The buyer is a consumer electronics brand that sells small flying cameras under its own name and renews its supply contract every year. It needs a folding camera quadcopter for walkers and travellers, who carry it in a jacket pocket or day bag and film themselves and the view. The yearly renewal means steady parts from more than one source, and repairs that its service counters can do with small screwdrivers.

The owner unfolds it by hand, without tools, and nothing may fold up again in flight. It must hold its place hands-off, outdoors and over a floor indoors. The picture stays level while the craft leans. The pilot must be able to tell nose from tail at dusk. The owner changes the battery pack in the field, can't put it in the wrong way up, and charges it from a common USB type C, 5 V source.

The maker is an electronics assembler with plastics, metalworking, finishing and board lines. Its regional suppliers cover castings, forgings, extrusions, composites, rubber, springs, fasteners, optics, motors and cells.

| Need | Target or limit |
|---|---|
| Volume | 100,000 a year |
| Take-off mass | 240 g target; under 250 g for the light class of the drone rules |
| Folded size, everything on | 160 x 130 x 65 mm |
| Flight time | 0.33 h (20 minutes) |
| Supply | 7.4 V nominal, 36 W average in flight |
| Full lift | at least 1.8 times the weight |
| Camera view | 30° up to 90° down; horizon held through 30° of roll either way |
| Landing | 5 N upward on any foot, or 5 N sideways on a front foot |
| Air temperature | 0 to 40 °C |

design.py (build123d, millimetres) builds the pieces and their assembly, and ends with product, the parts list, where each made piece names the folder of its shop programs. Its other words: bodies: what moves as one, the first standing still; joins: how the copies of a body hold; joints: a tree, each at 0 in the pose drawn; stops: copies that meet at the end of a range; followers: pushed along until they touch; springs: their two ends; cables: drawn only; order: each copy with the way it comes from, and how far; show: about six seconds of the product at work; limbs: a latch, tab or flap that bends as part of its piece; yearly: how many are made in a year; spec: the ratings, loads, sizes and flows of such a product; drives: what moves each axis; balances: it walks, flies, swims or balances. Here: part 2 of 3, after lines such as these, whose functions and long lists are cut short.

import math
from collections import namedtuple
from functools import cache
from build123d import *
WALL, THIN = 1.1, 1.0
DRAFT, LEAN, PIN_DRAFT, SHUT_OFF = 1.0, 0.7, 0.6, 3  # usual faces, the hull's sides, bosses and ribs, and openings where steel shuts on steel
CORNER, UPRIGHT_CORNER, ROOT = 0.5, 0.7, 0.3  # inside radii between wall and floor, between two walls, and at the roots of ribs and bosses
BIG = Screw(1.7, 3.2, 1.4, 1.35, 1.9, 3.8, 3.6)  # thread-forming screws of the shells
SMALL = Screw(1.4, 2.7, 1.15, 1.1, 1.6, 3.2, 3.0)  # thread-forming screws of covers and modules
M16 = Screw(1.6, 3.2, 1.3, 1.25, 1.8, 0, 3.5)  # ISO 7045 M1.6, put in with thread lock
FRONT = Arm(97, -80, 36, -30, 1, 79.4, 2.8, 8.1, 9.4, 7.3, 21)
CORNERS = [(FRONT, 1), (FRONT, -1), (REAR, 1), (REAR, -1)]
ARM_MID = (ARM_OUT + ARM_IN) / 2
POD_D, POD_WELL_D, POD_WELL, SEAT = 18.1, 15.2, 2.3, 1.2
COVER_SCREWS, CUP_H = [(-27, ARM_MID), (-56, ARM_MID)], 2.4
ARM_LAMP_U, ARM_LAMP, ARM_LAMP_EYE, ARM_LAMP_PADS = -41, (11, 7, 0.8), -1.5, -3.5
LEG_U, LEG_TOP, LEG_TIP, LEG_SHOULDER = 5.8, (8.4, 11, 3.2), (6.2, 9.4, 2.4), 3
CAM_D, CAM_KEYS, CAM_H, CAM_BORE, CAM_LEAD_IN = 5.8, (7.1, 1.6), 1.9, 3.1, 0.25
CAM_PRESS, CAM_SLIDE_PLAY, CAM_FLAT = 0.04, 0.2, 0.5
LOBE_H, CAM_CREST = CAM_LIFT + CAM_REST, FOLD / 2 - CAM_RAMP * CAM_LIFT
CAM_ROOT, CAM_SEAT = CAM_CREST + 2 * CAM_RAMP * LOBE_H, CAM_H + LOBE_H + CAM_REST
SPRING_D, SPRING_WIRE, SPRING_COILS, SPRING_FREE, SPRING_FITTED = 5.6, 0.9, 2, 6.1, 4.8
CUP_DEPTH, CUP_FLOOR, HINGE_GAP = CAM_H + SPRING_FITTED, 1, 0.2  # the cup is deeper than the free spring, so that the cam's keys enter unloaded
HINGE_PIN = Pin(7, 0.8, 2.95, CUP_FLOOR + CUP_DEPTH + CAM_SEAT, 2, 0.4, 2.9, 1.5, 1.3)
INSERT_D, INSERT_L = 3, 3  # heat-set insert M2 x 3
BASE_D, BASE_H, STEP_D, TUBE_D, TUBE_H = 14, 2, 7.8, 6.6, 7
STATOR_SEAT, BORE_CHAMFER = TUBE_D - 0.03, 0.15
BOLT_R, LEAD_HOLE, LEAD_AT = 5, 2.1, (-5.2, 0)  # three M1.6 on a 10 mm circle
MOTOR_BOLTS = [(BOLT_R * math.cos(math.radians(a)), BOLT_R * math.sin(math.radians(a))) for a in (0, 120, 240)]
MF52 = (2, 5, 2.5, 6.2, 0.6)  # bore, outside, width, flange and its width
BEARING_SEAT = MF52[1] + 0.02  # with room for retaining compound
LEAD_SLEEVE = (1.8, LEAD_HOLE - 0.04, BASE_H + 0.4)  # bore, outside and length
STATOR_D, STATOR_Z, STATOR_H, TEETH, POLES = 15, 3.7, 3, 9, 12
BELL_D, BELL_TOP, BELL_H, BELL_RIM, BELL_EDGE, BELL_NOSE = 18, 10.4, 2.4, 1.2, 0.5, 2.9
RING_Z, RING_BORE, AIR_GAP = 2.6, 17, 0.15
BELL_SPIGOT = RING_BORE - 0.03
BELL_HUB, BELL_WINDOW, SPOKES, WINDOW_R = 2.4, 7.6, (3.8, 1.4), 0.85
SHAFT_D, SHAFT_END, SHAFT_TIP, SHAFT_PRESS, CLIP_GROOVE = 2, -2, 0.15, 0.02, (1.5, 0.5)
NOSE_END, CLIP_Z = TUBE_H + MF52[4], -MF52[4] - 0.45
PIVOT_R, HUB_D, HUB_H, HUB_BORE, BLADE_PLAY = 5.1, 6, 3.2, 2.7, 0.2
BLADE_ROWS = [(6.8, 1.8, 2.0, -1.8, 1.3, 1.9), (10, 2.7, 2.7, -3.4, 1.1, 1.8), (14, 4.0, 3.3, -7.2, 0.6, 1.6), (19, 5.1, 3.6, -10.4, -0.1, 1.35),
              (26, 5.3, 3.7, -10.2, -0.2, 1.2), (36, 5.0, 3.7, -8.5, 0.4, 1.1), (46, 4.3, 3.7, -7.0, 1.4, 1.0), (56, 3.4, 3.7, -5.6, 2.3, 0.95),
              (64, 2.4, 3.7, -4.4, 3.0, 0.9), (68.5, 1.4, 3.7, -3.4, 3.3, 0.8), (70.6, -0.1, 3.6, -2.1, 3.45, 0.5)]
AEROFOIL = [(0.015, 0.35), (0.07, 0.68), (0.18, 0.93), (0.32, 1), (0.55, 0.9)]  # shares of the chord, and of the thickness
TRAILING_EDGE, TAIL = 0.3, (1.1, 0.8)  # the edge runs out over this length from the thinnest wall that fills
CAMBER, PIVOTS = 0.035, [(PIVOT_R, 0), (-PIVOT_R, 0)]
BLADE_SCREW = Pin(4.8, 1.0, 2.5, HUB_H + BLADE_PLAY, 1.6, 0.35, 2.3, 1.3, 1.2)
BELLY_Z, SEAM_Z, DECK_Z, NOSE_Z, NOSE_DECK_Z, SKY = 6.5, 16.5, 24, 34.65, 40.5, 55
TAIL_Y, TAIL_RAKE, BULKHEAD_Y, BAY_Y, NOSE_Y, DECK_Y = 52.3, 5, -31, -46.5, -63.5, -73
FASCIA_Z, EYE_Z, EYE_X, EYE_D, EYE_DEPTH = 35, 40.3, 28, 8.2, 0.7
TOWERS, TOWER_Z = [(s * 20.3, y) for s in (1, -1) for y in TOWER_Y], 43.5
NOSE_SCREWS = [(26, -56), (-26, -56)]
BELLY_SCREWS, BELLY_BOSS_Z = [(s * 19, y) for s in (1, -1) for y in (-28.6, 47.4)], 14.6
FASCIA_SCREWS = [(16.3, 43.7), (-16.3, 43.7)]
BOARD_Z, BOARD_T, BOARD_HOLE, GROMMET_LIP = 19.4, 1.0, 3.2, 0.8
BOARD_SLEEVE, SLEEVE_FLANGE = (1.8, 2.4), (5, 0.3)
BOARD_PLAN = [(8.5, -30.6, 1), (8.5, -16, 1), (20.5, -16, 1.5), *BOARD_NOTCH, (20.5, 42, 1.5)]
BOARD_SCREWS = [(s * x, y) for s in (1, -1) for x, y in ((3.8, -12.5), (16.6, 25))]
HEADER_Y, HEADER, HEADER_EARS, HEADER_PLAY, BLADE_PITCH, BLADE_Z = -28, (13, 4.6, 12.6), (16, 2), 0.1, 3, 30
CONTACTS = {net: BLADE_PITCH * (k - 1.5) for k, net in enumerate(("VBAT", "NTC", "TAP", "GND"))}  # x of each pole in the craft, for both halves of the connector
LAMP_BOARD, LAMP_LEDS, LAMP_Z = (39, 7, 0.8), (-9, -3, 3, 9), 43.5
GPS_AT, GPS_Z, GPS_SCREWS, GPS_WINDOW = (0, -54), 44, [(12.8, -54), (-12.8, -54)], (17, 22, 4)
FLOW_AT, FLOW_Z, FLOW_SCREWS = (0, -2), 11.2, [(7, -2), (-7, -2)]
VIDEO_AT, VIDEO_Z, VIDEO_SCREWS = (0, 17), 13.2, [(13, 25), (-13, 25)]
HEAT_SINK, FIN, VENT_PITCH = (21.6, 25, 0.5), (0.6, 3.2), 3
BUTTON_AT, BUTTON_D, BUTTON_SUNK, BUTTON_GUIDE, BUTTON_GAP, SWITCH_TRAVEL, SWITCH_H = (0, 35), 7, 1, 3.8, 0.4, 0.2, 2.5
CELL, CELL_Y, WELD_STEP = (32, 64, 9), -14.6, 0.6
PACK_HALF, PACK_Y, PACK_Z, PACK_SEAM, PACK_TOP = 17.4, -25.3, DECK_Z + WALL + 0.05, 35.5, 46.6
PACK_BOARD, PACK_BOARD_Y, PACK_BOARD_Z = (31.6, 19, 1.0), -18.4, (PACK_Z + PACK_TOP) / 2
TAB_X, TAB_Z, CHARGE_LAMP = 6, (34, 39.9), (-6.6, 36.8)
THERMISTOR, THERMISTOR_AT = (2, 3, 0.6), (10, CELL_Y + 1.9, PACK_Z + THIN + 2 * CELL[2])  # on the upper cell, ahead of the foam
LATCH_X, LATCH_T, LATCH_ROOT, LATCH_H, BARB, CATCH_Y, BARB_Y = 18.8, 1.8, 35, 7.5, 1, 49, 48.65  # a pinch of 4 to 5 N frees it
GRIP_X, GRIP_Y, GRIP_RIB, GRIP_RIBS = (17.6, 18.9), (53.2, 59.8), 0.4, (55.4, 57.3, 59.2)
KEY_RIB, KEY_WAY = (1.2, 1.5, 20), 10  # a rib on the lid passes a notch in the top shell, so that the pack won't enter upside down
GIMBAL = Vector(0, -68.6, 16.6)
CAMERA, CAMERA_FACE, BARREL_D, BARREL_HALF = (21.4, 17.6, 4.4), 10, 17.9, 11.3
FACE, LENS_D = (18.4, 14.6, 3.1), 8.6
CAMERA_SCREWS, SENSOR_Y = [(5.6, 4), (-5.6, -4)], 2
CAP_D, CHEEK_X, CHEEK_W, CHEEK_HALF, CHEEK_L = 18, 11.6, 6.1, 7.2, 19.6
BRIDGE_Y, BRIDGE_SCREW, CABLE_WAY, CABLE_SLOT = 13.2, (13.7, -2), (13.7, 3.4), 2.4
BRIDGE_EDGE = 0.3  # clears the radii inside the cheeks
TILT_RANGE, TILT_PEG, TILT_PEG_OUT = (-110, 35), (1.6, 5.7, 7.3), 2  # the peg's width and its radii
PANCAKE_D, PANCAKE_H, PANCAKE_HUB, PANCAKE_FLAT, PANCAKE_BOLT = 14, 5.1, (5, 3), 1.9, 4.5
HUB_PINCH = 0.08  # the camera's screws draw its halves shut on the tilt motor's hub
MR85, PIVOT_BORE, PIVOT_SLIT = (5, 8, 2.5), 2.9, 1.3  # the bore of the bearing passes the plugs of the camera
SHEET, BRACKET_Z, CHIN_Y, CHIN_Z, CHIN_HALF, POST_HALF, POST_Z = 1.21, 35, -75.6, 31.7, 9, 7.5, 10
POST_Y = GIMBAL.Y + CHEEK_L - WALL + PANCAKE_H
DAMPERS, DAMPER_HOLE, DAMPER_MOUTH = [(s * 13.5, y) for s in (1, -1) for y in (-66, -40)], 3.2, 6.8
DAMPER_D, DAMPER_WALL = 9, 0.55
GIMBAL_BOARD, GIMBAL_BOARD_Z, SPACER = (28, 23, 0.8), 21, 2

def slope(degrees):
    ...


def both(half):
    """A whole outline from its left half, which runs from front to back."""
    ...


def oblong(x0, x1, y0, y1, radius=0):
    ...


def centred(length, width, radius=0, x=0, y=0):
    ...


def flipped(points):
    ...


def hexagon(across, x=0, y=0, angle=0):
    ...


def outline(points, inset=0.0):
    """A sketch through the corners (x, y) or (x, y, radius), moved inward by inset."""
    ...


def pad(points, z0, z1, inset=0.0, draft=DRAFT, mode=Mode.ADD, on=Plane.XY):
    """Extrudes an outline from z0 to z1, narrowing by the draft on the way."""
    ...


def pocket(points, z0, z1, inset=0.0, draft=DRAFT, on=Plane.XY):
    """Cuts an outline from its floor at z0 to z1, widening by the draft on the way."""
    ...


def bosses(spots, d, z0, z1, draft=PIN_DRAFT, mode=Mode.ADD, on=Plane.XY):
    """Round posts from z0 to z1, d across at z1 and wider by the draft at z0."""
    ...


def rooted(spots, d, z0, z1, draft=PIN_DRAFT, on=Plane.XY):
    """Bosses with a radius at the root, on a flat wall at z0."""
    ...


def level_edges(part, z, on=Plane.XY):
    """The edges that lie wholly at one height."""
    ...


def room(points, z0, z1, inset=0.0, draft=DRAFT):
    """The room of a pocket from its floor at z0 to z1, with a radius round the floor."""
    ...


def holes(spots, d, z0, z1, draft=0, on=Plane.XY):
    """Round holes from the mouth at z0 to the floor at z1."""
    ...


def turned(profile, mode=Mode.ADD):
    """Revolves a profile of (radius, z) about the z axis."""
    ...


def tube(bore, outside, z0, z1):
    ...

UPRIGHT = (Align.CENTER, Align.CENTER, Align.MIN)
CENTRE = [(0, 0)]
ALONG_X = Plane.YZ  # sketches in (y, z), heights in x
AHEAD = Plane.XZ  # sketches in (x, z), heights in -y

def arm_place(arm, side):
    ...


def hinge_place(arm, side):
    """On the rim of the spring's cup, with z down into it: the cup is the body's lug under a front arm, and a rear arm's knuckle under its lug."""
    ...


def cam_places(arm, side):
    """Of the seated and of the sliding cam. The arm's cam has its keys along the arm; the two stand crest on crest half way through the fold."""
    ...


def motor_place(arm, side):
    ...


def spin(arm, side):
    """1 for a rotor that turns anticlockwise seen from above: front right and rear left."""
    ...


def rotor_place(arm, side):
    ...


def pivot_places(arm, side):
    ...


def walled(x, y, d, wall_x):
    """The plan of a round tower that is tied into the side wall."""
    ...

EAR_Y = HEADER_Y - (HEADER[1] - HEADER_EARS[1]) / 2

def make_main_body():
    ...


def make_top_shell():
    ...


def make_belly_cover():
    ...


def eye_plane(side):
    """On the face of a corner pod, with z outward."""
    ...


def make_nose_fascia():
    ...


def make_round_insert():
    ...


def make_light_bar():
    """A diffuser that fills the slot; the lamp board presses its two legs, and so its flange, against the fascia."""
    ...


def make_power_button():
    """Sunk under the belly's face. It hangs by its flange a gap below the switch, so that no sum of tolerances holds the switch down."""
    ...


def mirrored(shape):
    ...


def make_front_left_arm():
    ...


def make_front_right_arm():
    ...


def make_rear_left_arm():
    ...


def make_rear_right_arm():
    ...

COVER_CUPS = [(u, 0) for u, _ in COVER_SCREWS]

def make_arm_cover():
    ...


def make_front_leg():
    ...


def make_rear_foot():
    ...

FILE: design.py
def make_hinge_cam():
    """Both cams of a hinge are this piece. The two lobes ride crest on crest half way, and are still on their ramps at either stop, so that they press the arm against it."""
    with BuildPart() as part:
        for turn in (0, 180):
            wedges = [Rot(0, 0, turn) * Pos(0, 0, z) * outline([(r * math.cos(math.radians(a / 2)), s * r * math.sin(math.radians(a / 2))) for r, s in ((0.8, -1), (7, -1), (7, 1), (0.8, 1))])
                      for z, a in ((CAM_H, CAM_ROOT), (CAM_H + LOBE_H, CAM_CREST))]
            loft(wedges, ruled=True)
        bosses(CENTRE, CAM_D - 0.05, 0, CAM_SEAT, draft=0, mode=Mode.INTERSECT)
        # The two keys lie under the lobes, so that either way in is right
        bosses(CENTRE, CAM_D, CAM_LEAD_IN, CAM_H, draft=0)
        bosses(CENTRE, CAM_D - 2 * CAM_LEAD_IN, CAM_LEAD_IN, 0, draft=45)
        pad(centred(*CAM_KEYS), CAM_LEAD_IN, CAM_H, draft=0)
        pad(centred(*CAM_KEYS), CAM_LEAD_IN, 0, draft=45)
        holes(CENTRE, CAM_BORE, 0, CAM_SEAT)
        # Two flats between the lobes; the gate's scar lies on one, clear of the bore that the cam sits or slides in
        pad(centred(CAM_KEYS[0] + 1, CAM_D - 2 * CAM_FLAT), 0, CAM_SEAT, draft=0, mode=Mode.INTERSECT)
    return part.part


def make_hinge_spring():
    with BuildPart() as part:
        tube(SPRING_D - 2 * SPRING_WIRE, SPRING_D, 0, SPRING_FITTED)
    return part.part


def relief_d(pin):
    """The groove at the thread's root diameter that lets the shoulder seat."""
    return pin.thread - 1.25 * pin.pitch


def pin_profile(pin, rolled=True):
    """Half the section of a shoulder screw, with z = 0 under its head; before rolling, the thread is a blank at the pitch diameter."""
    blank, end = pin.thread / 2 - 0.325 * pin.pitch, -pin.length - pin.thread_l
    crest, root, neck = pin.thread / 2, relief_d(pin) / 2, -pin.length - pin.pitch
    thread = [(crest, end + 0.25), (crest, neck - 0.1), (root, neck), (root, -pin.length)] if rolled else [(blank, end + 0.15), (blank, -pin.length)]
    return [(0, end), (blank - 0.15, end), *thread, (pin.d / 2 - 0.08, -pin.length), (pin.d / 2, -pin.length + 0.15), (pin.d / 2, 0),
            (pin.head_d / 2, 0), (pin.head_d / 2, pin.head_h - 0.35), (pin.head_d / 2 - 0.15, pin.head_h - 0.1), (pin.head_d / 2 - 0.45, pin.head_h), (0, pin.head_h)]


def shoulder_screw(pin):
    with BuildPart() as part:
        turned(pin_profile(pin))
        pad(hexagon(pin.socket), pin.head_h, pin.head_h - pin.socket_l, draft=0, mode=Mode.SUBTRACT)
    return part.part


def make_hinge_pin():
    """Put in from below and tightened onto its shoulder with thread lock, since its head turns on the floor of the cup."""
    return shoulder_screw(HINGE_PIN)


def make_blade_screw():
    """Tightened onto its shoulder with thread lock, since the blade turns on it."""
    return shoulder_screw(BLADE_SCREW)


# ---- Motors and blades
def make_motor_base():
    bore, seat = BEARING_SEAT / 2, STATOR_SEAT / 2
    with BuildPart() as part:
        turned([(bore + BORE_CHAMFER, 0), (BASE_D / 2, 0), (BASE_D / 2, BASE_H), (STEP_D / 2, BASE_H), (STEP_D / 2, STATOR_Z), (seat, STATOR_Z),
                (seat, TUBE_H - 0.2), (seat - 0.2, TUBE_H), (bore + BORE_CHAMFER, TUBE_H), (bore, TUBE_H - BORE_CHAMFER), (bore, BORE_CHAMFER)])
        holes(MOTOR_BOLTS, M16.d, 0, BASE_H)
        holes([LEAD_AT], LEAD_HOLE, 0, BASE_H)
    return part.part


def bell_windows():
    with BuildSketch() as windows:
        Circle(BELL_WINDOW)
        Circle(BELL_HUB, mode=Mode.SUBTRACT)
        Rectangle(BELL_D, SPOKES[0], mode=Mode.SUBTRACT)
        Rectangle(SPOKES[1], BELL_D, mode=Mode.SUBTRACT)
        fillet(windows.vertices(), WINDOW_R)
    return windows.sketch


def make_motor_bell():
    under, spigot = BELL_TOP - BELL_H, BELL_SPIGOT / 2
    with BuildPart() as part:
        turned([(0, NOSE_END), (BELL_NOSE / 2, NOSE_END), (BELL_NOSE / 2, under), (spigot - 0.3, under), (spigot, under + 0.3), (spigot, BELL_TOP - BELL_RIM),
                (BELL_D / 2, BELL_TOP - BELL_RIM), (BELL_D / 2, BELL_TOP, BELL_EDGE), (0, BELL_TOP)])
        holes(CENTRE, SHAFT_D, NOSE_END, BELL_TOP)
        holes(PIVOTS, BLADE_SCREW.thread, under, BELL_TOP)
        extrude(Pos(0, 0, under) * bell_windows(), BELL_H, mode=Mode.SUBTRACT)
    return part.part


def make_motor_shaft():
    """Pressed in against a flat anvil, flush with the bell's top, which sets the end play. The glued rotor is then balanced with putty in the bell's windows."""
    r, seat = SHAFT_D / 2, (SHAFT_D + SHAFT_PRESS) / 2
    with BuildPart() as part:
        turned([(0, SHAFT_END), (r - SHAFT_TIP, SHAFT_END), (r, SHAFT_END + SHAFT_TIP), (r, NOSE_END), (seat, NOSE_END), (seat, BELL_TOP - SHAFT_TIP), (seat - SHAFT_TIP, BELL_TOP), (0, BELL_TOP)])
        turned(oblong(CLIP_GROOVE[0] / 2, SHAFT_D, CLIP_Z, CLIP_Z + CLIP_GROOVE[1]), Mode.SUBTRACT)
    return part.part


def make_stator():
    with BuildPart() as part:
        with BuildSketch(Plane.XY.offset(STATOR_Z)):
            Circle(STATOR_D / 2)
            Circle(STATOR_D / 2 - 0.6, mode=Mode.SUBTRACT)
            with PolarLocations(STATOR_D / 2, TEETH, 180 / TEETH):
                Rectangle(2, 1.2, mode=Mode.SUBTRACT)
            with PolarLocations(5.5, TEETH):
                Rectangle(3.4, 1.2)
            Circle(4.1)
            Circle(TUBE_D / 2, mode=Mode.SUBTRACT)
        extrude(amount=STATOR_H)
        holes(CENTRE, TUBE_D, STATOR_Z, STATOR_Z + 0.2, draft=45)
    return part.part


def make_winding():
    """Nine coils, and the ring of wire that links them under the teeth."""
    middle = STATOR_Z + STATOR_H / 2
    with BuildPart() as part:
        for k in range(TEETH):
            with BuildSketch(Plane(Rot(0, 0, 360 * k / TEETH) * Pos(4.4, 0, middle) * Plane.YZ.location)):
                RectangleRounded(2.8, STATOR_H + 1.6, 0.9)
                Rectangle(1.2, STATOR_H, mode=Mode.SUBTRACT)
            extrude(amount=2.2)
        tube(8.6, 9.8, STATOR_Z - 0.95, STATOR_Z - 0.3)
    return part.part


def make_magnet_ring():
    """A steel flux ring with twelve magnets bonded in."""
    with BuildPart() as part:
        with BuildSketch(Plane.XY.offset(STATOR_Z - 0.3)):
            Circle(RING_BORE / 2)
            Circle(STATOR_D / 2 + AIR_GAP, mode=Mode.SUBTRACT)
            with PolarLocations(RING_BORE / 2, POLES):
                Rectangle(3, 0.7, mode=Mode.SUBTRACT)
        extrude(amount=STATOR_H + 0.6)
        tube(RING_BORE, BELL_D, RING_Z, BELL_TOP - BELL_RIM)
        holes(CENTRE, RING_BORE, BELL_TOP - BELL_RIM, BELL_TOP - BELL_RIM - 0.15, draft=45)
    return part.part


def bearing_inner(size):
    with BuildPart() as part:
        tube(size[0], size[0] + 0.35 * (size[1] - size[0]), 0, size[2])
    return part.part


def bearing_outer(size):
    """Outer ring with balls and shields, and its flange if it has one."""
    with BuildPart() as part:
        tube(size[1] - 0.3 * (size[1] - size[0]), size[1], 0, size[2])
        tube(size[0] + 0.35 * (size[1] - size[0]) + 0.06, size[1], 0.15, size[2] - 0.15)
        if len(size) > 3:
            tube(size[1] - 0.2, size[3], 0, size[4])
    return part.part


def make_clip():
    with BuildPart() as part:  # DIN 6799, groove 1.5
        tube(CLIP_GROOVE[0], 4, 0, 0.4)
        pad([(0, 0.62), (0, -0.62), (0.5, -0.62), (2.2, -1.1), (2.2, 1.1), (0.5, 0.62)], 0, 0.4, draft=0, mode=Mode.SUBTRACT)
    return part.part


def camber_point(row, share):
    """The point of a section's camber line, in (y, z), at that share of the chord from the leading edge."""
    _, y0, z0, y1, z1, _ = row
    return y0 + (y1 - y0) * share, z0 + (z1 - z0) * share + 4 * CAMBER * (y0 - y1) * share * (1 - share)


@cache
def make_anticlockwise_blade():
    """A cambered aerofoil with a round nose. It hovers on 5.1 mN m at 8150 rpm, and pulls 1.3 N at the drive's peak."""
    with BuildPart() as part:
        for row in BLADE_ROWS:
            chord, thickness = row[1] - row[3], row[5]
            stations = [*((share, full * thickness) for share, full in AEROFOIL), (max(1 - TAIL[0] / chord, 0.75), min(max(TAIL[1], 0.55 * thickness), 0.88 * thickness)), (1, TRAILING_EDGE)]
            with BuildSketch(ALONG_X.offset(row[0] - PIVOT_R)):
                with BuildLine():
                    back, face = ([Vector(camber_point(row, share)) + (0, s * height / 2) for share, height in stations] for s in (1, -1))
                    Spline(*back[::-1], camber_point(row, 0), *face)
                    Line(face[-1], back[-1])
                make_face()
        loft()
        turned([(0, 0), (HUB_D / 2, 0, 0.3), (HUB_D / 2, HUB_H, 0.5), (0, HUB_H)])
        holes(CENTRE, HUB_BORE, 0, HUB_H)
    return part.part


def make_clockwise_blade():
    return mirrored(make_anticlockwise_blade())


# ---- Gimbal
def camera_barrel(way, inset=0.0):
    """Half the barrel about the tilt axis: ahead of it (way 1) or behind it (way -1)."""
    with BuildPart() as part:
        bosses(CENTRE, BARREL_D - 2 * inset, -BARREL_HALF - 1, BARREL_HALF + 1, draft=0, on=ALONG_X)
        pad(centred(2 * BARREL_HALF, 30), 0, way * 12, inset, mode=Mode.INTERSECT, on=AHEAD)
    return part.part


def pivot_seats(way):
    """Blocks inside both ends of a case half, with half the seats of the motor's hub and of the bearing."""
    inner = BARREL_HALF - PANCAKE_HUB[1] + 0.2
    pad(oblong(inner, BARREL_HALF - 0.6, -4.6, 4.6), way * (CAMERA_FACE - THIN / 2), 0, inset=-0.1, draft=PIN_DRAFT, on=AHEAD)
    pad(oblong(-BARREL_HALF + 0.6, -inner + 0.9, -5.3, 5.3), way * (CAMERA_FACE - THIN / 2), 0, inset=-0.1, draft=PIN_DRAFT, on=AHEAD)


def pivot_bores(mode=Mode.SUBTRACT):
    inner = BARREL_HALF - PANCAKE_HUB[1] + 0.2
    extrude(ALONG_X.offset(inner - 1) * hub_section(-HUB_PINCH / 2), 5, mode=mode)
    bosses(CENTRE, MR85[1], -BARREL_HALF - 1, -inner, 0, mode, ALONG_X)
    bosses(CENTRE, MR85[1] - 1, -BARREL_HALF, -inner + 1.4, 0, mode, ALONG_X)


def hub_section(play=0.0):
    """The D of a gimbal motor's output hub; the flat looks along +x of the sketch."""
    with BuildSketch() as section:
        Circle(PANCAKE_HUB[0] / 2 + play)
        with Locations((PANCAKE_FLAT + play + 2, 0)):
            Rectangle(4, 8, mode=Mode.SUBTRACT)
    return section.sketch


@cache
def make_camera_front():
    with BuildPart() as part:
        pad(centred(*CAMERA), 0, CAMERA_FACE, on=AHEAD)
        add(camera_barrel(1))
        pad(centred(*FACE), CAMERA_FACE, CAMERA_FACE + 0.5, draft=0, on=AHEAD)
        pad(centred(*CAMERA), 0, CAMERA_FACE - THIN, inset=THIN, mode=Mode.SUBTRACT, on=AHEAD)
        with BuildPart():
            pivot_seats(1)
            bosses(CAMERA_SCREWS, SMALL.boss - 0.2, CAMERA_FACE - 0.5, -SENSOR_Y, on=AHEAD)
            for x, z in CAMERA_SCREWS:
                pad(oblong(x, math.copysign(9, x), z - 0.6, z + 0.6), CAMERA_FACE - 0.5, 0, draft=PIN_DRAFT, on=AHEAD)
        pivot_bores()
        pad(oblong(-BARREL_HALF - TILT_PEG_OUT, -BARREL_HALF + 0.8, *TILT_PEG[1:]), 0, TILT_PEG[0], draft=0, on=AHEAD)  # meets the stops in the bearing cheek
        holes(CAMERA_SCREWS, SMALL.pilot, -SENSOR_Y, 5, on=AHEAD)
        holes(CENTRE, LENS_D + 0.2, CAMERA_FACE + 1, CAMERA_FACE - 1.5, on=AHEAD)
    return part.part


@cache
def make_camera_back():
    seat = -SENSOR_Y - 0.8
    with BuildPart() as part:
        add(camera_barrel(-1))
        with BuildPart(mode=Mode.SUBTRACT):
            add(camera_barrel(-1, THIN))
            with BuildPart(mode=Mode.SUBTRACT):
                pivot_seats(-1)
                for x, z in CAMERA_SCREWS:
                    pad(centred(9, 9, 2, x + math.copysign(2, x), z + math.copysign(2, z)), -10, seat, draft=PIN_DRAFT, on=AHEAD)
        pivot_bores()
        holes(CAMERA_SCREWS, SMALL.well, -10, seat - THIN, draft=PIN_DRAFT, on=AHEAD)
        holes(CAMERA_SCREWS, SMALL.clear, -10, seat, on=AHEAD)
    return part.part


def make_camera_bezel():
    with BuildPart() as part:
        pad(centred(*CAMERA), 0, WALL, inset=0.15, draft=0)
        chamfer(part.edges().group_by(Axis.Z)[-1], 0.3)
        pad(centred(*FACE), 0, WALL, inset=-0.08, draft=0, mode=Mode.SUBTRACT)
    return part.part


def make_camera_module():
    """Image board with its inertial sensor, and the M7 lens in its holder; it looks along z."""
    with BuildPart() as part:
        pad(centred(14.4, 11.4, 1), -SENSOR_Y - 0.8, -SENSOR_Y, draft=0)
        bosses(CENTRE, 9.4, -SENSOR_Y, 2.5, draft=0)
        bosses(CENTRE, 7, 2.5, 5, draft=0)
        bosses(CENTRE, LENS_D, 5, CAMERA_FACE + 0.4, draft=0)
        holes(CENTRE, 2.4, CAMERA_FACE + 0.5, CAMERA_FACE - 0.4, draft=65)
        pad(centred(3, 3, 0, -2.5, 2), -SENSOR_Y - 0.8, -SENSOR_Y - 1.7, draft=0)
        holes(CAMERA_SCREWS, SMALL.clear, -SENSOR_Y - 1, -SENSOR_Y)
    return part.part


def cheek_skin(inset, x0, x1, corner=1.4):
    """A round cap on a straight bar, from the open side at x0 to x1."""
    with BuildPart() as part:
        height = abs(x1 - x0)
        bosses(CENTRE, CAP_D - 2 * inset - 2 * height * slope(DRAFT), x0, x1, draft=DRAFT, on=ALONG_X)
        pad(oblong(0, CHEEK_L, -CHEEK_HALF, CHEEK_HALF, corner), x0, x1, inset, on=ALONG_X)
    return part.part


def cheek_room(x0, floor):
    with BuildPart() as part:
        add(cheek_skin(WALL, x0, floor, WALL + UPRIGHT_CORNER))
        fillet(level_edges(part, floor, ALONG_X), CORNER)
    return part.part


def cheek_slots(side, mode):
    """Slots in the rear wall, for the screw and for the leads."""
    for (x, z), width in ((BRIDGE_SCREW, SMALL.clear), (CABLE_WAY, CABLE_SLOT)):
        pad(oblong(CHEEK_L - 2, CHEEK_L + 1, z - width / 2, z + width / 2), side * (x + width / 2), side * CHEEK_X, draft=-SHUT_OFF, mode=mode, on=ALONG_X)


def cheek(side):
    """One side of the yoke, open toward the camera; a screw draws its rear wall onto the bridge."""
    x0, x1 = side * CHEEK_X, side * (CHEEK_X + CHEEK_W)
    floor = x1 - side * WALL
    with BuildPart() as part:
        add(cheek_skin(0, x0, x1))
        chamfer(part.faces().sort_by(Axis.X)[-(side > 0)].edges(), 0.5)
        add(cheek_room(x0, floor), mode=Mode.SUBTRACT)
        cheek_slots(side, Mode.SUBTRACT)
        if side > 0:  # ribs centre the tilt motor's stator
            for turn in (0, 115, -115):
                rib = [tuple(Vector(-r, w).rotate(Axis.Z, turn))[:2] for r, w in ((PANCAKE_D / 2 + 0.03, -1), (CAP_D / 2 - 0.6, -1), (CAP_D / 2 - 0.6, 1), (PANCAKE_D / 2 + 0.03, 1))]
                pad(rib, floor, floor - 1.6, draft=0, on=ALONG_X)
        else:  # a slit, hollow pivot carries the bearing and lets the camera's lead through
            tip = -(BARREL_HALF - PANCAKE_HUB[1] + 0.2)
            rooted(CENTRE, MR85[0] + 1, floor, tip - MR85[2], on=ALONG_X)
            bosses(CENTRE, MR85[0] - 0.02, floor, tip, draft=0, on=ALONG_X)
            holes(CENTRE, PIVOT_BORE, tip, floor, on=ALONG_X)
            pocket(oblong(0, 4, -PIVOT_SLIT / 2, PIVOT_SLIT / 2), floor, tip + 1, draft=PIN_DRAFT, on=ALONG_X)
            # Two ribs take the camera's peg square on, at the ends of its tilt
            for end, y0, y1 in ((TILT_RANGE[0], -TILT_PEG[0] - WALL, -TILT_PEG[0]), (TILT_RANGE[1], 0, WALL)):
                rib = [tuple(Vector(*p[:2]).rotate(Axis.Z, -end))[:2] for p in oblong(y0, y1, TILT_PEG[1] - 0.4, CAP_D / 2 - 0.9)]
                pad(rib, floor, x0 - 0.2, inset=-0.03, draft=PIN_DRAFT, on=ALONG_X)
    return part.part


def make_motor_cheek():
    return cheek(1)


def make_bearing_cheek():
    return cheek(-1)


BRIDGE = centred(2 * (CHEEK_X + CHEEK_W - WALL) - 0.3, 2 * (CHEEK_HALF - WALL) - 0.3, 0.6)


def bridge_slots(mode):
    """Open to the top edge, so that the leads are laid in with their plugs on."""
    for s in (1, -1):
        pad(centred(CABLE_SLOT, 8, 1, s * CABLE_WAY[0], CABLE_WAY[1] + 4 - CABLE_SLOT / 2), -BRIDGE_Y + 1, -CHEEK_L, draft=-SHUT_OFF, mode=mode, on=AHEAD)


@cache
def make_yoke_bridge():
    back = -(CHEEK_L - WALL - 0.04)
    hub_end = -(CHEEK_L - WALL - PANCAKE_HUB[1])
    screws = [(s * BRIDGE_SCREW[0], BRIDGE_SCREW[1]) for s in (1, -1)]
    with BuildPart() as part:
        pad(BRIDGE, back, -BRIDGE_Y, on=AHEAD)
        chamfer(level_edges(part, back, AHEAD), BRIDGE_EDGE)
        pad(BRIDGE, back, -BRIDGE_Y - WALL, inset=WALL, mode=Mode.SUBTRACT, on=AHEAD)
        bosses(CENTRE, 7.2, -BRIDGE_Y - 0.5, back, on=AHEAD)
        for x, z in screws:
            pad(walled(x, z, SMALL.boss + 0.1, BRIDGE[1][0] - 0.5), -BRIDGE_Y - 0.5, back, draft=PIN_DRAFT, on=AHEAD)
        holes(screws, SMALL.pilot, back, -BRIDGE_Y - 0.9, on=AHEAD)
        bridge_slots(Mode.SUBTRACT)
        extrude(AHEAD.offset(hub_end) * hub_section(0.02), -4, mode=Mode.SUBTRACT)
        holes(CENTRE, M16.well, -BRIDGE_Y, hub_end + WALL, on=AHEAD)
        holes(CENTRE, M16.clear, -BRIDGE_Y, back, on=AHEAD)
    return part.part


PANCAKE_BOLTS = [(PANCAKE_BOLT, 0), (-PANCAKE_BOLT, 0)]


def make_gimbal_stator():
    with BuildPart() as part:
        turned([(1.02, 0), (PANCAKE_D / 2, 0), (PANCAKE_D / 2, 1.8), (5.7, 1.8), (5.7, 4.2), (1.02, 4.2)])
        holes(PANCAKE_BOLTS, M16.d, 0, 2.8)
    return part.part


def make_gimbal_rotor():
    with BuildPart() as part:
        turned([(0, 0.3), (1, 0.3), (1, 4.2), (1.6, 4.2), (1.6, 4.35), (5.85, 4.35), (5.85, 1.95), (PANCAKE_D / 2, 1.95), (PANCAKE_D / 2, PANCAKE_H), (0, PANCAKE_H)])
        extrude(Pos(0, 0, PANCAKE_H) * hub_section(), PANCAKE_HUB[1])
        holes(CENTRE, M16.d, PANCAKE_H + PANCAKE_HUB[1], PANCAKE_H)
    return part.part


BRACKET_HALF, BRACKET_BACK, BRACKET_FRONT, RELIEF, TAB_R = 17, -36.5, -69.5, 1.8, 1
POST_BEND_Y, CHIN_BEND_Y = POST_Y - SHEET, CHIN_Y + 2 * SHEET  # where the flat top ends; both bends have a radius of one thickness
BRACKET_WINDOW = oblong(-9, 9, -66, -51.5, 3)


def bracket_plan(post_end, chin_end):
    """The top of the bracket with its two tabs, which end at these y."""
    return both([(CHIN_HALF, chin_end), (CHIN_HALF, BRACKET_FRONT, 1), (BRACKET_HALF, BRACKET_FRONT, 3), (BRACKET_HALF, BRACKET_BACK, 3), (POST_HALF + RELIEF, BRACKET_BACK, 1),
                 (POST_HALF + RELIEF, POST_BEND_Y - 2, 0.8), (POST_HALF, POST_BEND_Y - 2, 0.8), (POST_HALF, post_end)])


def make_gimbal_bracket():
    top, knee = BRACKET_Z + SHEET, BRACKET_Z - SHEET
    with BuildPart() as part:
        pad(bracket_plan(POST_BEND_Y, CHIN_BEND_Y), BRACKET_Z, top, draft=0)
        for start, way, half, end in ((POST_BEND_Y, 1, POST_HALF, POST_Z), (CHIN_BEND_Y, -1, CHIN_HALF, CHIN_Z)):
            with BuildSketch(ALONG_X):
                with Locations((start, knee)):
                    Circle(2 * SHEET)
                    Circle(SHEET, mode=Mode.SUBTRACT)
                    Rectangle(3, 3, align=(Align.MIN if way > 0 else Align.MAX, Align.MIN), mode=Mode.INTERSECT)
                with Locations((start + way * 1.5 * SHEET, (knee + end) / 2)):
                    Rectangle(SHEET, knee - end)
            extrude(amount=half, both=True)
            fillet(part.edges().filter_by(Axis.Y).filter_by_position(Axis.Z, end - 0.01, end + 0.01), TAB_R)
        holes(DAMPERS, DAMPER_HOLE, BRACKET_Z, top)
        pad(BRACKET_WINDOW, BRACKET_Z, top, draft=0, mode=Mode.SUBTRACT)
        holes([(x, GIMBAL.Z) for x, _ in PANCAKE_BOLTS], M16.clear, -POST_Y, -POST_Y - SHEET, on=AHEAD)
    return part.part


def damper_skins():
    """The outside and the inside of a damper as (radius, z), from the bottom up; z = 0 is the bracket's underside."""
    low, high, ball, neck, mouth = SHEET, NOSE_DECK_Z - BRACKET_Z, DAMPER_D / 2, DAMPER_HOLE / 2, DAMPER_MOUTH / 2
    top, bore, throat = high + WALL + 0.9, neck - 0.7, mouth - DAMPER_WALL
    outside = [(neck, -0.9), (neck + 0.6, -0.3), (neck + 0.6, 0), (neck, 0), (neck, low), (neck + 0.6, low), (neck + 0.6, low + 0.4), (ball, low + 0.8, 1.3), (ball, high - 0.7, 1.3),
               (mouth + 0.4, high - 0.35), (mouth + 0.4, high), (mouth, high), (mouth, high + WALL), (mouth + 0.6, high + WALL), (mouth + 0.6, high + WALL + 0.4), (mouth, top)]
    inside = [(bore, -0.9), (bore, low + 0.75), (ball - DAMPER_WALL, low + 1.27, 0.75), (ball - DAMPER_WALL, high - 1.05, 0.75), (throat, high - 0.55), (throat, top)]
    return outside, inside


def make_damper():
    """A hollow ball of 30 Shore A, with its heads pulled through the bracket and the nose deck; its core strips out through the wide mouth.
    At 0.2 N/mm each, the gimbal bounces at about 34 Hz, a quarter of the rotors' speed in hover."""
    outside, inside = damper_skins()
    with BuildPart() as part:
        turned([*outside, *inside[::-1]])
    return part.part


# ---- Battery
PACK_PLAN = oblong(-PACK_HALF, PACK_HALF, PACK_Y, TAIL_Y - 0.6, 2)
SOCKET = (14, 5.6)
USB_Z, USB = PACK_SEAM + 0.4, (3.6, 9.4)  # USB type C; the pack is charged out of the craft


def pack_shell(floor, inside):
    """The bare half, with an even wall round its edges."""
    with BuildPart() as part:
        pad(PACK_PLAN, PACK_SEAM, floor, draft=PIN_DRAFT)
        fillet(level_edges(part, floor), CORNER + THIN)
        add(room(PACK_PLAN, inside, PACK_SEAM, THIN + abs(inside - PACK_SEAM) * slope(PIN_DRAFT), PIN_DRAFT), mode=Mode.SUBTRACT)
        # The tray's tongue locates the lid and is its shear joint, drawn as it is after ultrasonic welding
        with BuildPart(mode=Mode.ADD if floor < PACK_SEAM else Mode.SUBTRACT):
            pad(PACK_PLAN, PACK_SEAM, PACK_SEAM + WELD_STEP, inset=THIN / 2, draft=0)
            if floor < PACK_SEAM:
                pad(PACK_PLAN, PACK_SEAM, PACK_SEAM + WELD_STEP, inset=THIN, draft=0, mode=Mode.SUBTRACT)
    return part.part


def pack_half(floor):
    """A half of the case, from the seam to its floor or lid, with the slots of the board and the posts and stops of the cells."""
    way = math.copysign(1, floor - PACK_SEAM)
    inside = floor - way * THIN
    add(pack_shell(floor, inside))
    # Three posts back the board, and keep the cells off its pins in a crash; the tabs pass between them
    for x in (-12.6, 0, 12.6):
        pad(oblong(x - 0.6, x + 0.6, PACK_BOARD_Y + 0.05, CELL_Y - 0.5), inside, PACK_SEAM + way * (WELD_STEP + 0.2), draft=0.5)
    for own in (lambda points: points, flipped):
        pad(own(oblong(12.5, PACK_HALF - 0.6, PACK_BOARD_Y - PACK_BOARD[2] - 1.1, PACK_BOARD_Y - PACK_BOARD[2] - 0.05)), inside, inside - way * 1.6, draft=0)
    for x in (-8, 8):
        pad(oblong(x - 0.55, x + 0.55, CELL_Y + CELL[1] + 0.2, TAIL_Y - 1.2), inside, PACK_SEAM + way * 2.5, draft=PIN_DRAFT)
    pack_ports(floor, Mode.SUBTRACT)


def pack_ports(floor, mode):
    """Notches from the seam: the mouth of the USB type C socket, and the blade socket in the tray or the charge lamp's window in the lid."""
    way, y = math.copysign(1, floor - PACK_SEAM), PACK_BOARD_Y - PACK_BOARD[2] + 0.2
    pad(oblong(PACK_HALF - 1.3, PACK_HALF + 1, y - USB[0], y), USB_Z + way * USB[1] / 2, PACK_SEAM - way, draft=-SHUT_OFF, mode=mode)
    x0, x1, z = (CHARGE_LAMP[0] - 2, CHARGE_LAMP[0] + 2, CHARGE_LAMP[1] + 1.2) if way > 0 else (-SOCKET[0] / 2 - 0.2, SOCKET[0] / 2 + 0.2, BLADE_Z - SOCKET[1] / 2 - 0.2)
    pad(oblong(x0, x1, PACK_Y - 1, PACK_Y + 1.4), z, PACK_SEAM - way, draft=-SHUT_OFF, mode=mode)


@cache
def make_battery_tray():
    with BuildPart() as part:
        pack_half(PACK_Z)
        for own in (lambda points: points, flipped):
            # Latch: a tongue with a barb behind the body's catch, and a long ribbed grip for finger and thumb, set in behind the hull's corner
            outer, (inner, face), (start, end) = LATCH_X + LATCH_T, GRIP_X, GRIP_Y
            ribs = [p for y in GRIP_RIBS for p in ((face, y - 0.55), (face + GRIP_RIB, y - 0.3), (face + GRIP_RIB, y + 0.3), (face, y + 0.55))]
            tongue = [(PACK_HALF - 0.6, LATCH_ROOT - 3), (outer, LATCH_ROOT - 0.8), (outer, BARB_Y - 5.3), (outer + BARB, BARB_Y - 0.8), (outer + BARB, BARB_Y), (outer, BARB_Y),
                      (outer, start), (face, start + 1.4), *ribs[:-1], (face, end), (inner, end), (inner, start + 0.4), (LATCH_X, start - 0.7),
                      (LATCH_X, LATCH_ROOT + 0.5, 0.6), (PACK_HALF - 0.6, LATCH_ROOT + 0.5)]
            pad(own(tongue), PACK_SEAM, PACK_SEAM - LATCH_H, draft=0.5)
    return part.part

@cache
def make_battery_lid():
    with BuildPart() as part:
        pack_half(PACK_TOP)
        pad(oblong(-KEY_RIB[0] / 2, KEY_RIB[0] / 2, PACK_Y + CORNER + THIN + 0.2, PACK_Y + KEY_RIB[2]), PACK_TOP, PACK_TOP + KEY_RIB[1])
    return part.part


def make_cell():
    with BuildPart() as part:
        Box(*CELL, align=(Align.CENTER, Align.MIN, Align.MIN))
        fillet(part.edges().filter_by(Axis.Y), 2)
    return part.part


def make_cell_foam():
    """As fitted, squeezed by a quarter; it leaves the cells room to swell."""
    with BuildPart() as part:
        pad(centred(26, 56, 0, 0, CELL_Y + CELL[1] / 2), PACK_Z + THIN + 2 * CELL[2], PACK_TOP - THIN, draft=0)
    return part.part


def make_cell_thermistor():
    with BuildPart() as part:
        Box(*THERMISTOR, align=UPRIGHT)
    return part.part


def make_battery_plug():
    """Four blades that look aft from a column on the main board, which has two guide ears; z = 0 is the board."""
    with BuildPart() as part:
        Box(*HEADER, align=UPRIGHT)
        pad(centred(*HEADER_EARS, 0, 0, EAR_Y - HEADER_Y), 0, HEADER[2], draft=0)
        chamfer(part.edges().group_by(Axis.Z)[-1], 0.4)
        with Locations(*((x, HEADER[1] / 2 + 2.2, BLADE_Z - BOARD_Z - BOARD_T) for x in CONTACTS.values())):
            Box(0.6, 4.4, 3.6)
    return part.part


def make_battery_socket():
    """z = 0 is the battery's board."""
    depth = PACK_BOARD_Y - PACK_BOARD[2] - PACK_Y
    with BuildPart() as part:
        Box(*SOCKET, depth, align=UPRIGHT)
        with Locations(*((x, 0, depth - 2.3) for x in CONTACTS.values())):
            Box(0.6, 3.9, 4.6, mode=Mode.SUBTRACT)
    return part.part


# ---- Boards and modules
def board(plan, thickness, spots=(), d=0.0):
    with BuildPart() as part:
        pad(plan, 0, thickness, draft=0)
        if spots:
            holes(spots, d, 0, thickness)
    return part.part


LAMP_HOLES = [(x, z - LAMP_Z) for x, z in FASCIA_SCREWS]
GIMBAL_BOARD_HOLES = [(x, GIMBAL.Z - GIMBAL_BOARD_Z) for x, _ in PANCAKE_BOLTS]


def make_main_board():
    return board(both(BOARD_PLAN), BOARD_T, BOARD_SCREWS, BOARD_HOLE)


def make_lamp_board():
    return board(centred(*LAMP_BOARD[:2], 1), LAMP_BOARD[2], LAMP_HOLES, BIG.clear)


def make_arm_lamp_board():
    return board(centred(*ARM_LAMP[:2], 1), ARM_LAMP[2])


def make_gimbal_board():
    return board(centred(*GIMBAL_BOARD[:2], 1.5), GIMBAL_BOARD[2], GIMBAL_BOARD_HOLES, M16.clear)


def make_battery_board():
    return board(centred(*PACK_BOARD[:2], 1), PACK_BOARD[2])


def module(size, spots, at):
    pad(centred(*size, 1.5), 0, 0.8, draft=0)
    holes([(x - at[0], y - at[1]) for x, y in spots], SMALL.clear, 0, 0.8)


def make_satellite_module():
    """An 18 mm ceramic patch over the receiver's shield, and a six-pin socket: supply, ground, the receiver's serial pair and the compass's I2C pair."""
    with BuildPart() as part:
        module((30, 26), GPS_SCREWS, GPS_AT)
        pad(centred(18, 18, 2, 0, -2), 0.8, 4.8, draft=0)
        bosses([(0, -3)], 1.6, 4.8, 5.1, draft=0)
        pad(centred(16, 14), 0, -1.8, draft=0)
        pad(centred(8, 4, 0, 5, 11), 0.8, 3.7, draft=0)
    return part.part


def make_video_module():
    """Shield can on a finned heat sink, which stands over the belly's grille, and two antenna sockets."""
    with BuildPart() as part:
        module((30, 21), VIDEO_SCREWS, VIDEO_AT)
        pad(centred(20, 17), 0, -1.6, draft=0)
        pad(centred(*HEAT_SINK[:2]), -1.6, -1.6 - HEAT_SINK[2], draft=0)
        with Locations((0, 0, -1.6 - HEAT_SINK[2])), GridLocations(VENT_PITCH, 0, 8, 1):
            Box(FIN[0], HEAT_SINK[1], FIN[1], align=(Align.CENTER, Align.CENTER, Align.MAX))
        pad(centred(16, 11), 0.8, 2.2, draft=0)
        bosses([(12, -7.5), (-12, -7.5)], 2, 0.8, 2, draft=0)
    return part.part


def make_flow_module():
    with BuildPart() as part:
        module((19, 10), FLOW_SCREWS, FLOW_AT)
        pad(centred(7.4, 7.4, 1), 0, -2.5, draft=0)
        bosses(CENTRE, 6, -2.5, BELLY_Z + 0.3 - FLOW_Z, draft=0)
    return part.part


def make_antenna():
    """A printed dipole that stands in the leg."""
    with BuildPart() as part:
        Box(0.6, 4.4, 27, align=(Align.MAX, Align.CENTER, Align.MIN))
    return part.part


def make_switch_base():
    with BuildPart() as part:
        Box(4.2, 3.2, 1.4, align=UPRIGHT)
        holes(CENTRE, 2.1, 1.4, 1 - SWITCH_TRAVEL)
    return part.part


def make_switch_key():
    with BuildPart() as part:
        bosses(CENTRE, 2, 1, SWITCH_H, draft=0)
    return part.part


# ---- Standard parts
def make_screw(kind, length):
    r, head = kind.d / 2, kind.head_d / 2
    tip = [(0.75 * r, -length), (r, -length + 0.2)] if kind is M16 else [(0.18, -length), (r, -length + 0.8 * kind.d)]
    with BuildPart() as part:
        turned([(0, -length), *tip, (r, 0), (head, 0), (head, 0.55 * kind.head_h), (0.68 * head, kind.head_h), (0, kind.head_h)])
        with Locations((0, 0, kind.head_h)), PolarLocations(0, 2, 0, 180):
            Box(kind.d, 0.4, kind.head_h, mode=Mode.SUBTRACT)
    return part.part


def ring(bore, outside, height):
    with BuildPart() as part:
        tube(bore, outside, 0, height)
    return part.part


def make_board_sleeve():
    """Its flange, wider than the board's hole, backs the grommet's lower lip."""
    with BuildPart() as part:
        tube(*BOARD_SLEEVE, 0, BOARD_T + 2 * GROMMET_LIP)
        tube(BOARD_SLEEVE[0], SLEEVE_FLANGE[0], -SLEEVE_FLANGE[1], 0)
    return part.part


def make_grommet():
    """As fitted: the screw clamps a sleeve, which leaves each lip squeezed by a fifth."""
    waist, bore, top = BOARD_HOLE / 2, BOARD_SLEEVE[1] / 2, BOARD_T + GROMMET_LIP
    with BuildPart() as part:
        turned([(bore, -GROMMET_LIP), (2.1, -GROMMET_LIP), (2.1, 0), (waist, 0), (waist, BOARD_T), (2.1, BOARD_T), (2.1, top), (bore, top)])
    return part.part


# ---- Places
HOME, OVER = Location(), Rot(180, 0, 0)
FORWARD, AFT = Rot(90, 0, 0), Rot(90, 0, 0) * Rot(0, 180, 0)  # turn a piece's z to the nose and to the tail
ON_GIMBAL = Pos(GIMBAL)
ROLL_MOTOR = Pos(0, POST_Y, GIMBAL.Z) * FORWARD
TILT_MOTOR = ON_GIMBAL * Pos(CHEEK_X + CHEEK_W - WALL, 0, 0) * Rot(0, -90, 0) * Rot(0, 0, 90)
TILT_BEARING = ON_GIMBAL * Pos(-(BARREL_HALF - PANCAKE_HUB[1] + 0.2), 0, 0) * Rot(0, -90, 0)
MAIN_BOARD = Pos(0, 0, BOARD_Z + BOARD_T) * Rot(0, 180, 0)
SWITCH = Pos(*BUTTON_AT, BOARD_Z) * OVER
GIMBAL_BOARD_Y = POST_Y + SHEET + SPACER
ANTENNA = Pos(LEG_U + LEG_TIP[0] / 2 - WALL, 0, -FRONT.z + WALL) * Rot(0, math.degrees(math.atan2((LEG_TOP[0] - LEG_TIP[0]) / 2, FRONT.z - WALL)), 0) * Pos(-0.02, 0, 0.02)
ARMS = [arm_place(*corner) for corner in CORNERS]
COVERS = [arm_place(arm, side) * Pos(0, ARM_MID * arm.hand * side) for arm, side in CORNERS]
HINGES = [hinge_place(*corner) for corner in CORNERS]
CAMS = [cam_places(*corner) for corner in CORNERS]
MOTORS = [motor_place(*corner) for corner in CORNERS]
ROTORS = [rotor_place(*corner) for corner in CORNERS]
MOTOR_BEARINGS = [motor * place for motor in MOTORS for place in (Pos(0, 0, -MF52[4]), Pos(0, 0, NOSE_END) * OVER)]

if __name__ == "__main__":
    eye, cover, cam, spring, pin = make_round_insert(), make_arm_cover(), make_hinge_cam(), make_hinge_spring(), make_hinge_pin()
    leg, foot, antenna, arm_lamp = make_front_leg(), make_rear_foot(), make_antenna(), make_arm_lamp_board()
    base, bell, shaft, stator, winding, magnets = make_motor_base(), make_motor_bell(), make_motor_shaft(), make_stator(), make_winding(), make_magnet_ring()
    inner_ring, outer_ring, clip = bearing_inner(MF52), bearing_outer(MF52), make_clip()
    blade_ccw, blade_cw, blade_screw = make_anticlockwise_blade(), make_clockwise_blade(), make_blade_screw()
    gimbal_stator, gimbal_rotor, damper, cell, grommet = make_gimbal_stator(), make_gimbal_rotor(), make_damper(), make_cell(), make_grommet()
    insert, spacer = ring(HINGE_PIN.thread, INSERT_D, -INSERT_L), ring(M16.clear, 3.2, SPACER)
    board_sleeve, lead_sleeve = make_board_sleeve(), ring(*LEAD_SLEEVE)
    shell_screw, board_screw, cover_screw, gimbal_screw = make_screw(BIG, 5), make_screw(BIG, 6), make_screw(SMALL, 4), make_screw(SMALL, 5)
    short_screw, leg_screw, long_screw = make_screw(M16, 3), make_screw(M16, 4), make_screw(M16, 6)
    assembly = Compound(children=[
        HOME * make_main_body(),  # Main body-1
        HOME * make_top_shell(),  # Top shell-1
        HOME * make_belly_cover(),  # Belly cover-1
        HOME * make_nose_fascia(),  # Nose fascia-1
        HOME * make_light_bar(),  # Light bar-1
        *[eye_plane(side).offset(-EYE_DEPTH).location * eye for side in (1, -1)],  # Round insert
        Pos(0, DECK_Y, LAMP_Z) * FORWARD * make_lamp_board(),  # Lamp board-1
        *[Pos(x, DECK_Y + 1.2, z) * AFT * board_screw for x, z in FASCIA_SCREWS],  # Board screw
        *[Pos(x, y, TOWER_Z - WALL) * OVER * shell_screw for x, y in TOWERS],  # Shell screw
        *[Pos(x, y, NOSE_DECK_Z) * OVER * shell_screw for x, y in NOSE_SCREWS],  # Shell screw
        *[Pos(x, y, BELLY_BOSS_Z - WALL) * OVER * shell_screw for x, y in BELLY_SCREWS],  # Shell screw
        *[Pos(x, y, BOARD_Z - GROMMET_LIP - SLEEVE_FLANGE[1]) * OVER * board_screw for x, y in BOARD_SCREWS],  # Board screw
        ARMS[0] * make_front_left_arm(),  # Front left arm-1
        ARMS[1] * make_front_right_arm(),  # Front right arm-1
        ARMS[2] * make_rear_left_arm(),  # Rear left arm-1
        ARMS[3] * make_rear_right_arm(),  # Rear right arm-1
        *[place * cover for place in COVERS],  # Arm cover
        *[place * Pos(ARM_LAMP_U, 0, THIN + ARM_LAMP[2]) * OVER * arm_lamp for place in COVERS],  # Arm lamp board
        *[place * Pos(u, 0, CUP_H - THIN) * OVER * cover_screw for place in COVERS for u, _ in COVER_CUPS],  # Cover screw
        *[place * leg for place in ARMS[:2]],  # Front leg
        *[place * foot for place in ARMS[2:]],  # Rear foot
        *[place * ANTENNA * antenna for place in ARMS[:2]],  # Antenna
        *[seated * Pos(0, 0, -CAM_SEAT) * cam for seated, _ in CAMS],  # Hinge cam
        *[sliding * Pos(0, 0, CAM_H) * OVER * cam for _, sliding in CAMS],  # Hinge cam
        *[place * Pos(0, 0, CAM_H) * spring for place in HINGES],  # Hinge spring
        *[place * Pos(0, 0, CUP_DEPTH + CUP_FLOOR) * pin for place in HINGES],  # Hinge pin
        *[place * Pos(0, 0, -CAM_SEAT) * insert for place in HINGES],  # Hinge insert
        *[place * base for place in MOTORS],  # Motor base
        *[place * stator for place in MOTORS],  # Motor stator
        *[place * winding for place in MOTORS],  # Motor winding
        *[place * Pos(LEAD_AT) * lead_sleeve for place in MOTORS],  # Lead sleeve
        *[place * outer_ring for place in MOTOR_BEARINGS],  # Motor bearing outer ring
        *[place * inner_ring for place in MOTOR_BEARINGS],  # Motor bearing inner ring
        *[place * bell for place in ROTORS],  # Motor bell
        *[place * magnets for place in ROTORS],  # Motor magnet ring
        *[place * shaft for place in ROTORS],  # Motor shaft
        *[place * Pos(0, 0, CLIP_Z + 0.02) * clip for place in MOTORS],  # Shaft clip
        *[place * Pos(*MOTOR_BOLTS[0], -SEAT) * OVER * short_screw for place in MOTORS],  # Motor screw
        *[place * Pos(x, y, -SEAT - WALL) * OVER * leg_screw for place in MOTORS for x, y in MOTOR_BOLTS[1:]],  # Leg screw
        *[place * Pos(0, 0, BLADE_PLAY / 2) * blade_cw for corner in CORNERS if spin(*corner) < 0 for place in pivot_places(*corner)],  # Clockwise blade
        *[place * Pos(0, 0, BLADE_PLAY / 2) * blade_ccw for corner in CORNERS if spin(*corner) > 0 for place in pivot_places(*corner)],  # Anticlockwise blade
        *[place * Pos(0, 0, BLADE_SCREW.length) * blade_screw for corner in CORNERS for place in pivot_places(*corner)],  # Blade screw
        HOME * make_gimbal_bracket(),  # Gimbal bracket-1
        *[Pos(x, y, BRACKET_Z) * damper for x, y in DAMPERS],  # Damper
        *[place * gimbal_stator for place in (ROLL_MOTOR, TILT_MOTOR)],  # Gimbal motor stator
        *[place * gimbal_rotor for place in (ROLL_MOTOR, TILT_MOTOR)],  # Gimbal motor rotor
        *[Pos(x, POST_Y + SHEET, GIMBAL.Z) * AFT * spacer for x, _ in PANCAKE_BOLTS],  # Board spacer
        Pos(0, GIMBAL_BOARD_Y, GIMBAL_BOARD_Z) * AFT * make_gimbal_board(),  # Gimbal board-1
        *[Pos(x, GIMBAL_BOARD_Y + GIMBAL_BOARD[2], GIMBAL.Z) * AFT * long_screw for x, _ in PANCAKE_BOLTS],  # Roll motor screw
        ON_GIMBAL * make_yoke_bridge(),  # Yoke bridge-1
        ROLL_MOTOR * Pos(0, 0, PANCAKE_H + PANCAKE_HUB[1] + WALL) * short_screw,  # Motor screw-5
        ON_GIMBAL * make_motor_cheek(),  # Motor cheek-1
        ON_GIMBAL * make_bearing_cheek(),  # Bearing cheek-1
        *[ON_GIMBAL * Pos(s * BRIDGE_SCREW[0], CHEEK_L - 0.03, BRIDGE_SCREW[1]) * AFT * cover_screw for s in (1, -1)],  # Cover screw
        TILT_BEARING * bearing_inner(MR85),  # Tilt bearing inner ring-1
        TILT_BEARING * bearing_outer(MR85),  # Tilt bearing outer ring-1
        ON_GIMBAL * make_camera_front(),  # Camera front-1
        ON_GIMBAL * make_camera_back(),  # Camera back-1
        ON_GIMBAL * FORWARD * make_camera_module(),  # Camera module-1
        ON_GIMBAL * Pos(0, -CAMERA_FACE, 0) * FORWARD * make_camera_bezel(),  # Camera bezel-1
        *[ON_GIMBAL * Pos(x, SENSOR_Y + 0.8 + THIN, z) * AFT * gimbal_screw for x, z in CAMERA_SCREWS],  # Camera screw
        MAIN_BOARD * make_main_board(),  # Main board-1
        *[Pos(x, y, BOARD_Z) * grommet for x, y in BOARD_SCREWS],  # Board grommet
        *[Pos(x, y, BOARD_Z - GROMMET_LIP) * board_sleeve for x, y in BOARD_SCREWS],  # Board sleeve
        Pos(0, HEADER_Y, BOARD_Z + BOARD_T) * make_battery_plug(),  # Battery plug-1
        SWITCH * make_switch_base(),  # Power switch-1
        SWITCH * make_switch_key(),  # Power switch key-1
        Pos(*BUTTON_AT, BELLY_Z) * make_power_button(),  # Power button-1
        Pos(*GPS_AT, GPS_Z) * make_satellite_module(),  # Satellite module-1
        Pos(*VIDEO_AT, VIDEO_Z) * make_video_module(),  # Video module-1
        Pos(*FLOW_AT, FLOW_Z) * make_flow_module(),  # Flow module-1
        *[Pos(x, y, z + 0.8) * cover_screw for spots, z in ((GPS_SCREWS, GPS_Z), (VIDEO_SCREWS, VIDEO_Z), (FLOW_SCREWS, FLOW_Z)) for x, y in spots],  # Cover screw
        HOME * make_battery_tray(),  # Battery tray-1
        HOME * make_battery_lid(),  # Battery lid-1
        *[Pos(0, CELL_Y, PACK_Z + THIN + k * CELL[2]) * cell for k in (0, 1)],  # Cell
        HOME * make_cell_foam(),  # Cell foam-1
        Pos(*THERMISTOR_AT) * make_cell_thermistor(),  # Cell thermistor-1
        Pos(0, PACK_BOARD_Y, PACK_BOARD_Z) * FORWARD * make_battery_board(),  # Battery board-1
        Pos(0, PACK_BOARD_Y - PACK_BOARD[2], BLADE_Z) * FORWARD * make_battery_socket(),  # Battery socket-1
    ])

GREY, DARK, BLACK = "#4c4d50 plastic", "#38393b plastic", "#1c1c1e plastic"


def made(name, material, finish, **more):
    return {name: {"folder": name.lower().replace(" ", "_"), "material": material, "finish": finish, **more}}


def tapped(d, pitch, spots, z0, z1, male=False):
    return [{"male": male, "d": d, "pitch": pitch, "from": [x, y, z0], "to": [x, y, z1]} for x, y in spots]


def pin_thread(pin):
    return tapped(pin.thread, pin.pitch, CENTRE, -pin.length - pin.pitch, -pin.length - pin.thread_l, True)


GIMBAL_MOTOR = "brushless gimbal motor 1103, 5 V 0.4 A, with bearings and Hall sensor"
MOTOR_BEARING, TILT_BEARING_NAME = "flanged ball bearing MF52ZZ 2x5x2.5", "ball bearing MR85ZZ 5x8x2.5"
STATOR_NAME, SWITCH_NAME = "wound stator of a brushless motor 1503, 9 slots, 2400 rpm/V, 7.4 V 3 A", "tactile switch 4.2 x 3.2 x 2.5, 4 N, 12 V 50 mA"
PIECES = {
    **made("Main body", "ABS", GREY), **made("Top shell", "ABS", GREY), **made("Belly cover", "ABS", GREY), **made("Nose fascia", "ABS", GREY),
    **made("Light bar", "PC", "white plastic"), **made("Round insert", "ABS", DARK), **made("Power button", "ABS", DARK),
    **made("Front left arm", "ABS", GREY), **made("Front right arm", "ABS", GREY), **made("Rear left arm", "ABS", GREY), **made("Rear right arm", "ABS", GREY),
    **made("Arm cover", "ABS", GREY), **made("Front leg", "ABS", GREY), **made("Rear foot", "ABS", GREY),
    **made("Hinge cam", "acetal (POM)", "white plastic"), **made("Hinge spring", "spring steel", "steel"),
    **made("Hinge pin", "bolt steel 23MnB4", "nickel steel", threads=pin_thread(HINGE_PIN)),
    **made("Blade screw", "bolt steel 23MnB4", "nickel steel", threads=pin_thread(BLADE_SCREW)),
    **made("Motor base", "aluminium 6061-T6", "aluminium", threads=tapped(M16.d, BLADE_SCREW.pitch, MOTOR_BOLTS, 0, BASE_H)),
    **made("Motor bell", "aluminium 6061-T6", "aluminium", threads=tapped(M16.d, BLADE_SCREW.pitch, PIVOTS, BELL_TOP, BELL_TOP - BELL_H)),
    **made("Motor shaft", "stainless steel 420", "stainless steel"),
    **made("Clockwise blade", "PA6-GF30", "#58595c plastic"), **made("Anticlockwise blade", "PA6-GF30", "#58595c plastic"),
    **made("Gimbal bracket", "aluminium 5052-H32", "black anodised aluminium"), **made("Damper", "silicone", "black rubber"),
    **made("Yoke bridge", "PC-ABS", DARK), **made("Motor cheek", "PC-ABS", DARK), **made("Bearing cheek", "PC-ABS", DARK),
    **made("Camera front", "ABS", DARK), **made("Camera back", "ABS", DARK), **made("Camera bezel", "ABS", "#8c8c8a plastic"),
    **made("Battery tray", "PC-ABS V0", GREY), **made("Battery lid", "PC-ABS V0", GREY),
    **made("Main board", "FR4", "green plastic"), **made("Gimbal board", "FR4", "green plastic"), **made("Battery board", "FR4", "green plastic"),
    **made("Lamp board", "FR4", "white plastic"), **made("Arm lamp board", "FR4", "white plastic"),
    "Motor stator": {"bought": STATOR_NAME, "material": "electrical steel M270-35A", "finish": "#2f5a4a paint", "grams": 1.6},
    "Motor winding": {"bought": STATOR_NAME, "material": "copper", "finish": "copper", "grams": 1.3},
    "Motor magnet ring": {"bought": "rotor ring of a brushless motor 1503, with 12 neodymium magnets", "material": "steel", "finish": "aluminium", "grams": 2.4},
    "Motor bearing inner ring": {"bought": MOTOR_BEARING, "material": "bearing steel 100Cr6", "finish": "steel", "grams": 0.06},
    "Motor bearing outer ring": {"bought": MOTOR_BEARING, "material": "bearing steel 100Cr6", "finish": "steel", "grams": 0.18},
    "Tilt bearing inner ring": {"bought": TILT_BEARING_NAME, "material": "bearing steel 100Cr6", "finish": "steel", "grams": 0.14},
    "Tilt bearing outer ring": {"bought": TILT_BEARING_NAME, "material": "bearing steel 100Cr6", "finish": "steel", "grams": 0.24},
    "Gimbal motor stator": {"bought": GIMBAL_MOTOR, "material": "aluminium", "finish": "black anodised aluminium", "grams": 2, "threads": tapped(M16.d, BLADE_SCREW.pitch, PANCAKE_BOLTS, 0, 2.8)},
    "Gimbal motor rotor": {"bought": GIMBAL_MOTOR, "material": "aluminium", "finish": "black anodised aluminium", "grams": 1.3,
                           "threads": tapped(M16.d, BLADE_SCREW.pitch, CENTRE, PANCAKE_H + PANCAKE_HUB[1], PANCAKE_H)},
    "Camera module": {"bought": "camera module with M7 lens and inertial sensor, 3.3 V 0.4 W", "material": "FR4", "finish": "#27303f plastic", "grams": 1.8},
    "Satellite module": {"bought": "satellite receiver module with 18 mm patch and compass, 5 V 0.2 W", "material": "FR4", "finish": "#c9b48a plastic", "grams": 7},
    "Video module": {"bought": "5 GHz video and 2.4 GHz radio module with finned heat sink, 5 V 1.8 W", "material": "FR4", "finish": "aluminium", "grams": 4.9},
    "Flow module": {"bought": "optical flow camera module, 5 V 0.1 W", "material": "FR4", "finish": BLACK, "grams": 0.7},
    "Antenna": {"bought": "printed dipole antenna 27 x 4.4 with coaxial lead", "material": "FR4", "finish": BLACK, "grams": 0.2},
    "Cell": {"bought": "lithium polymer pouch cell 903264, 3.7 V 1900 mAh 15C", "material": "lithium polymer", "finish": "aluminium", "grams": 37},
    "Battery plug": {"bought": "battery blade connector, 4 poles 15 A, header with guide ears", "material": "PBT-GF30 V0", "finish": BLACK, "grams": 1.3},
    "Battery socket": {"bought": "battery blade connector, 4 poles 15 A, receptacle", "material": "PBT-GF30 V0", "finish": BLACK, "grams": 0.8},
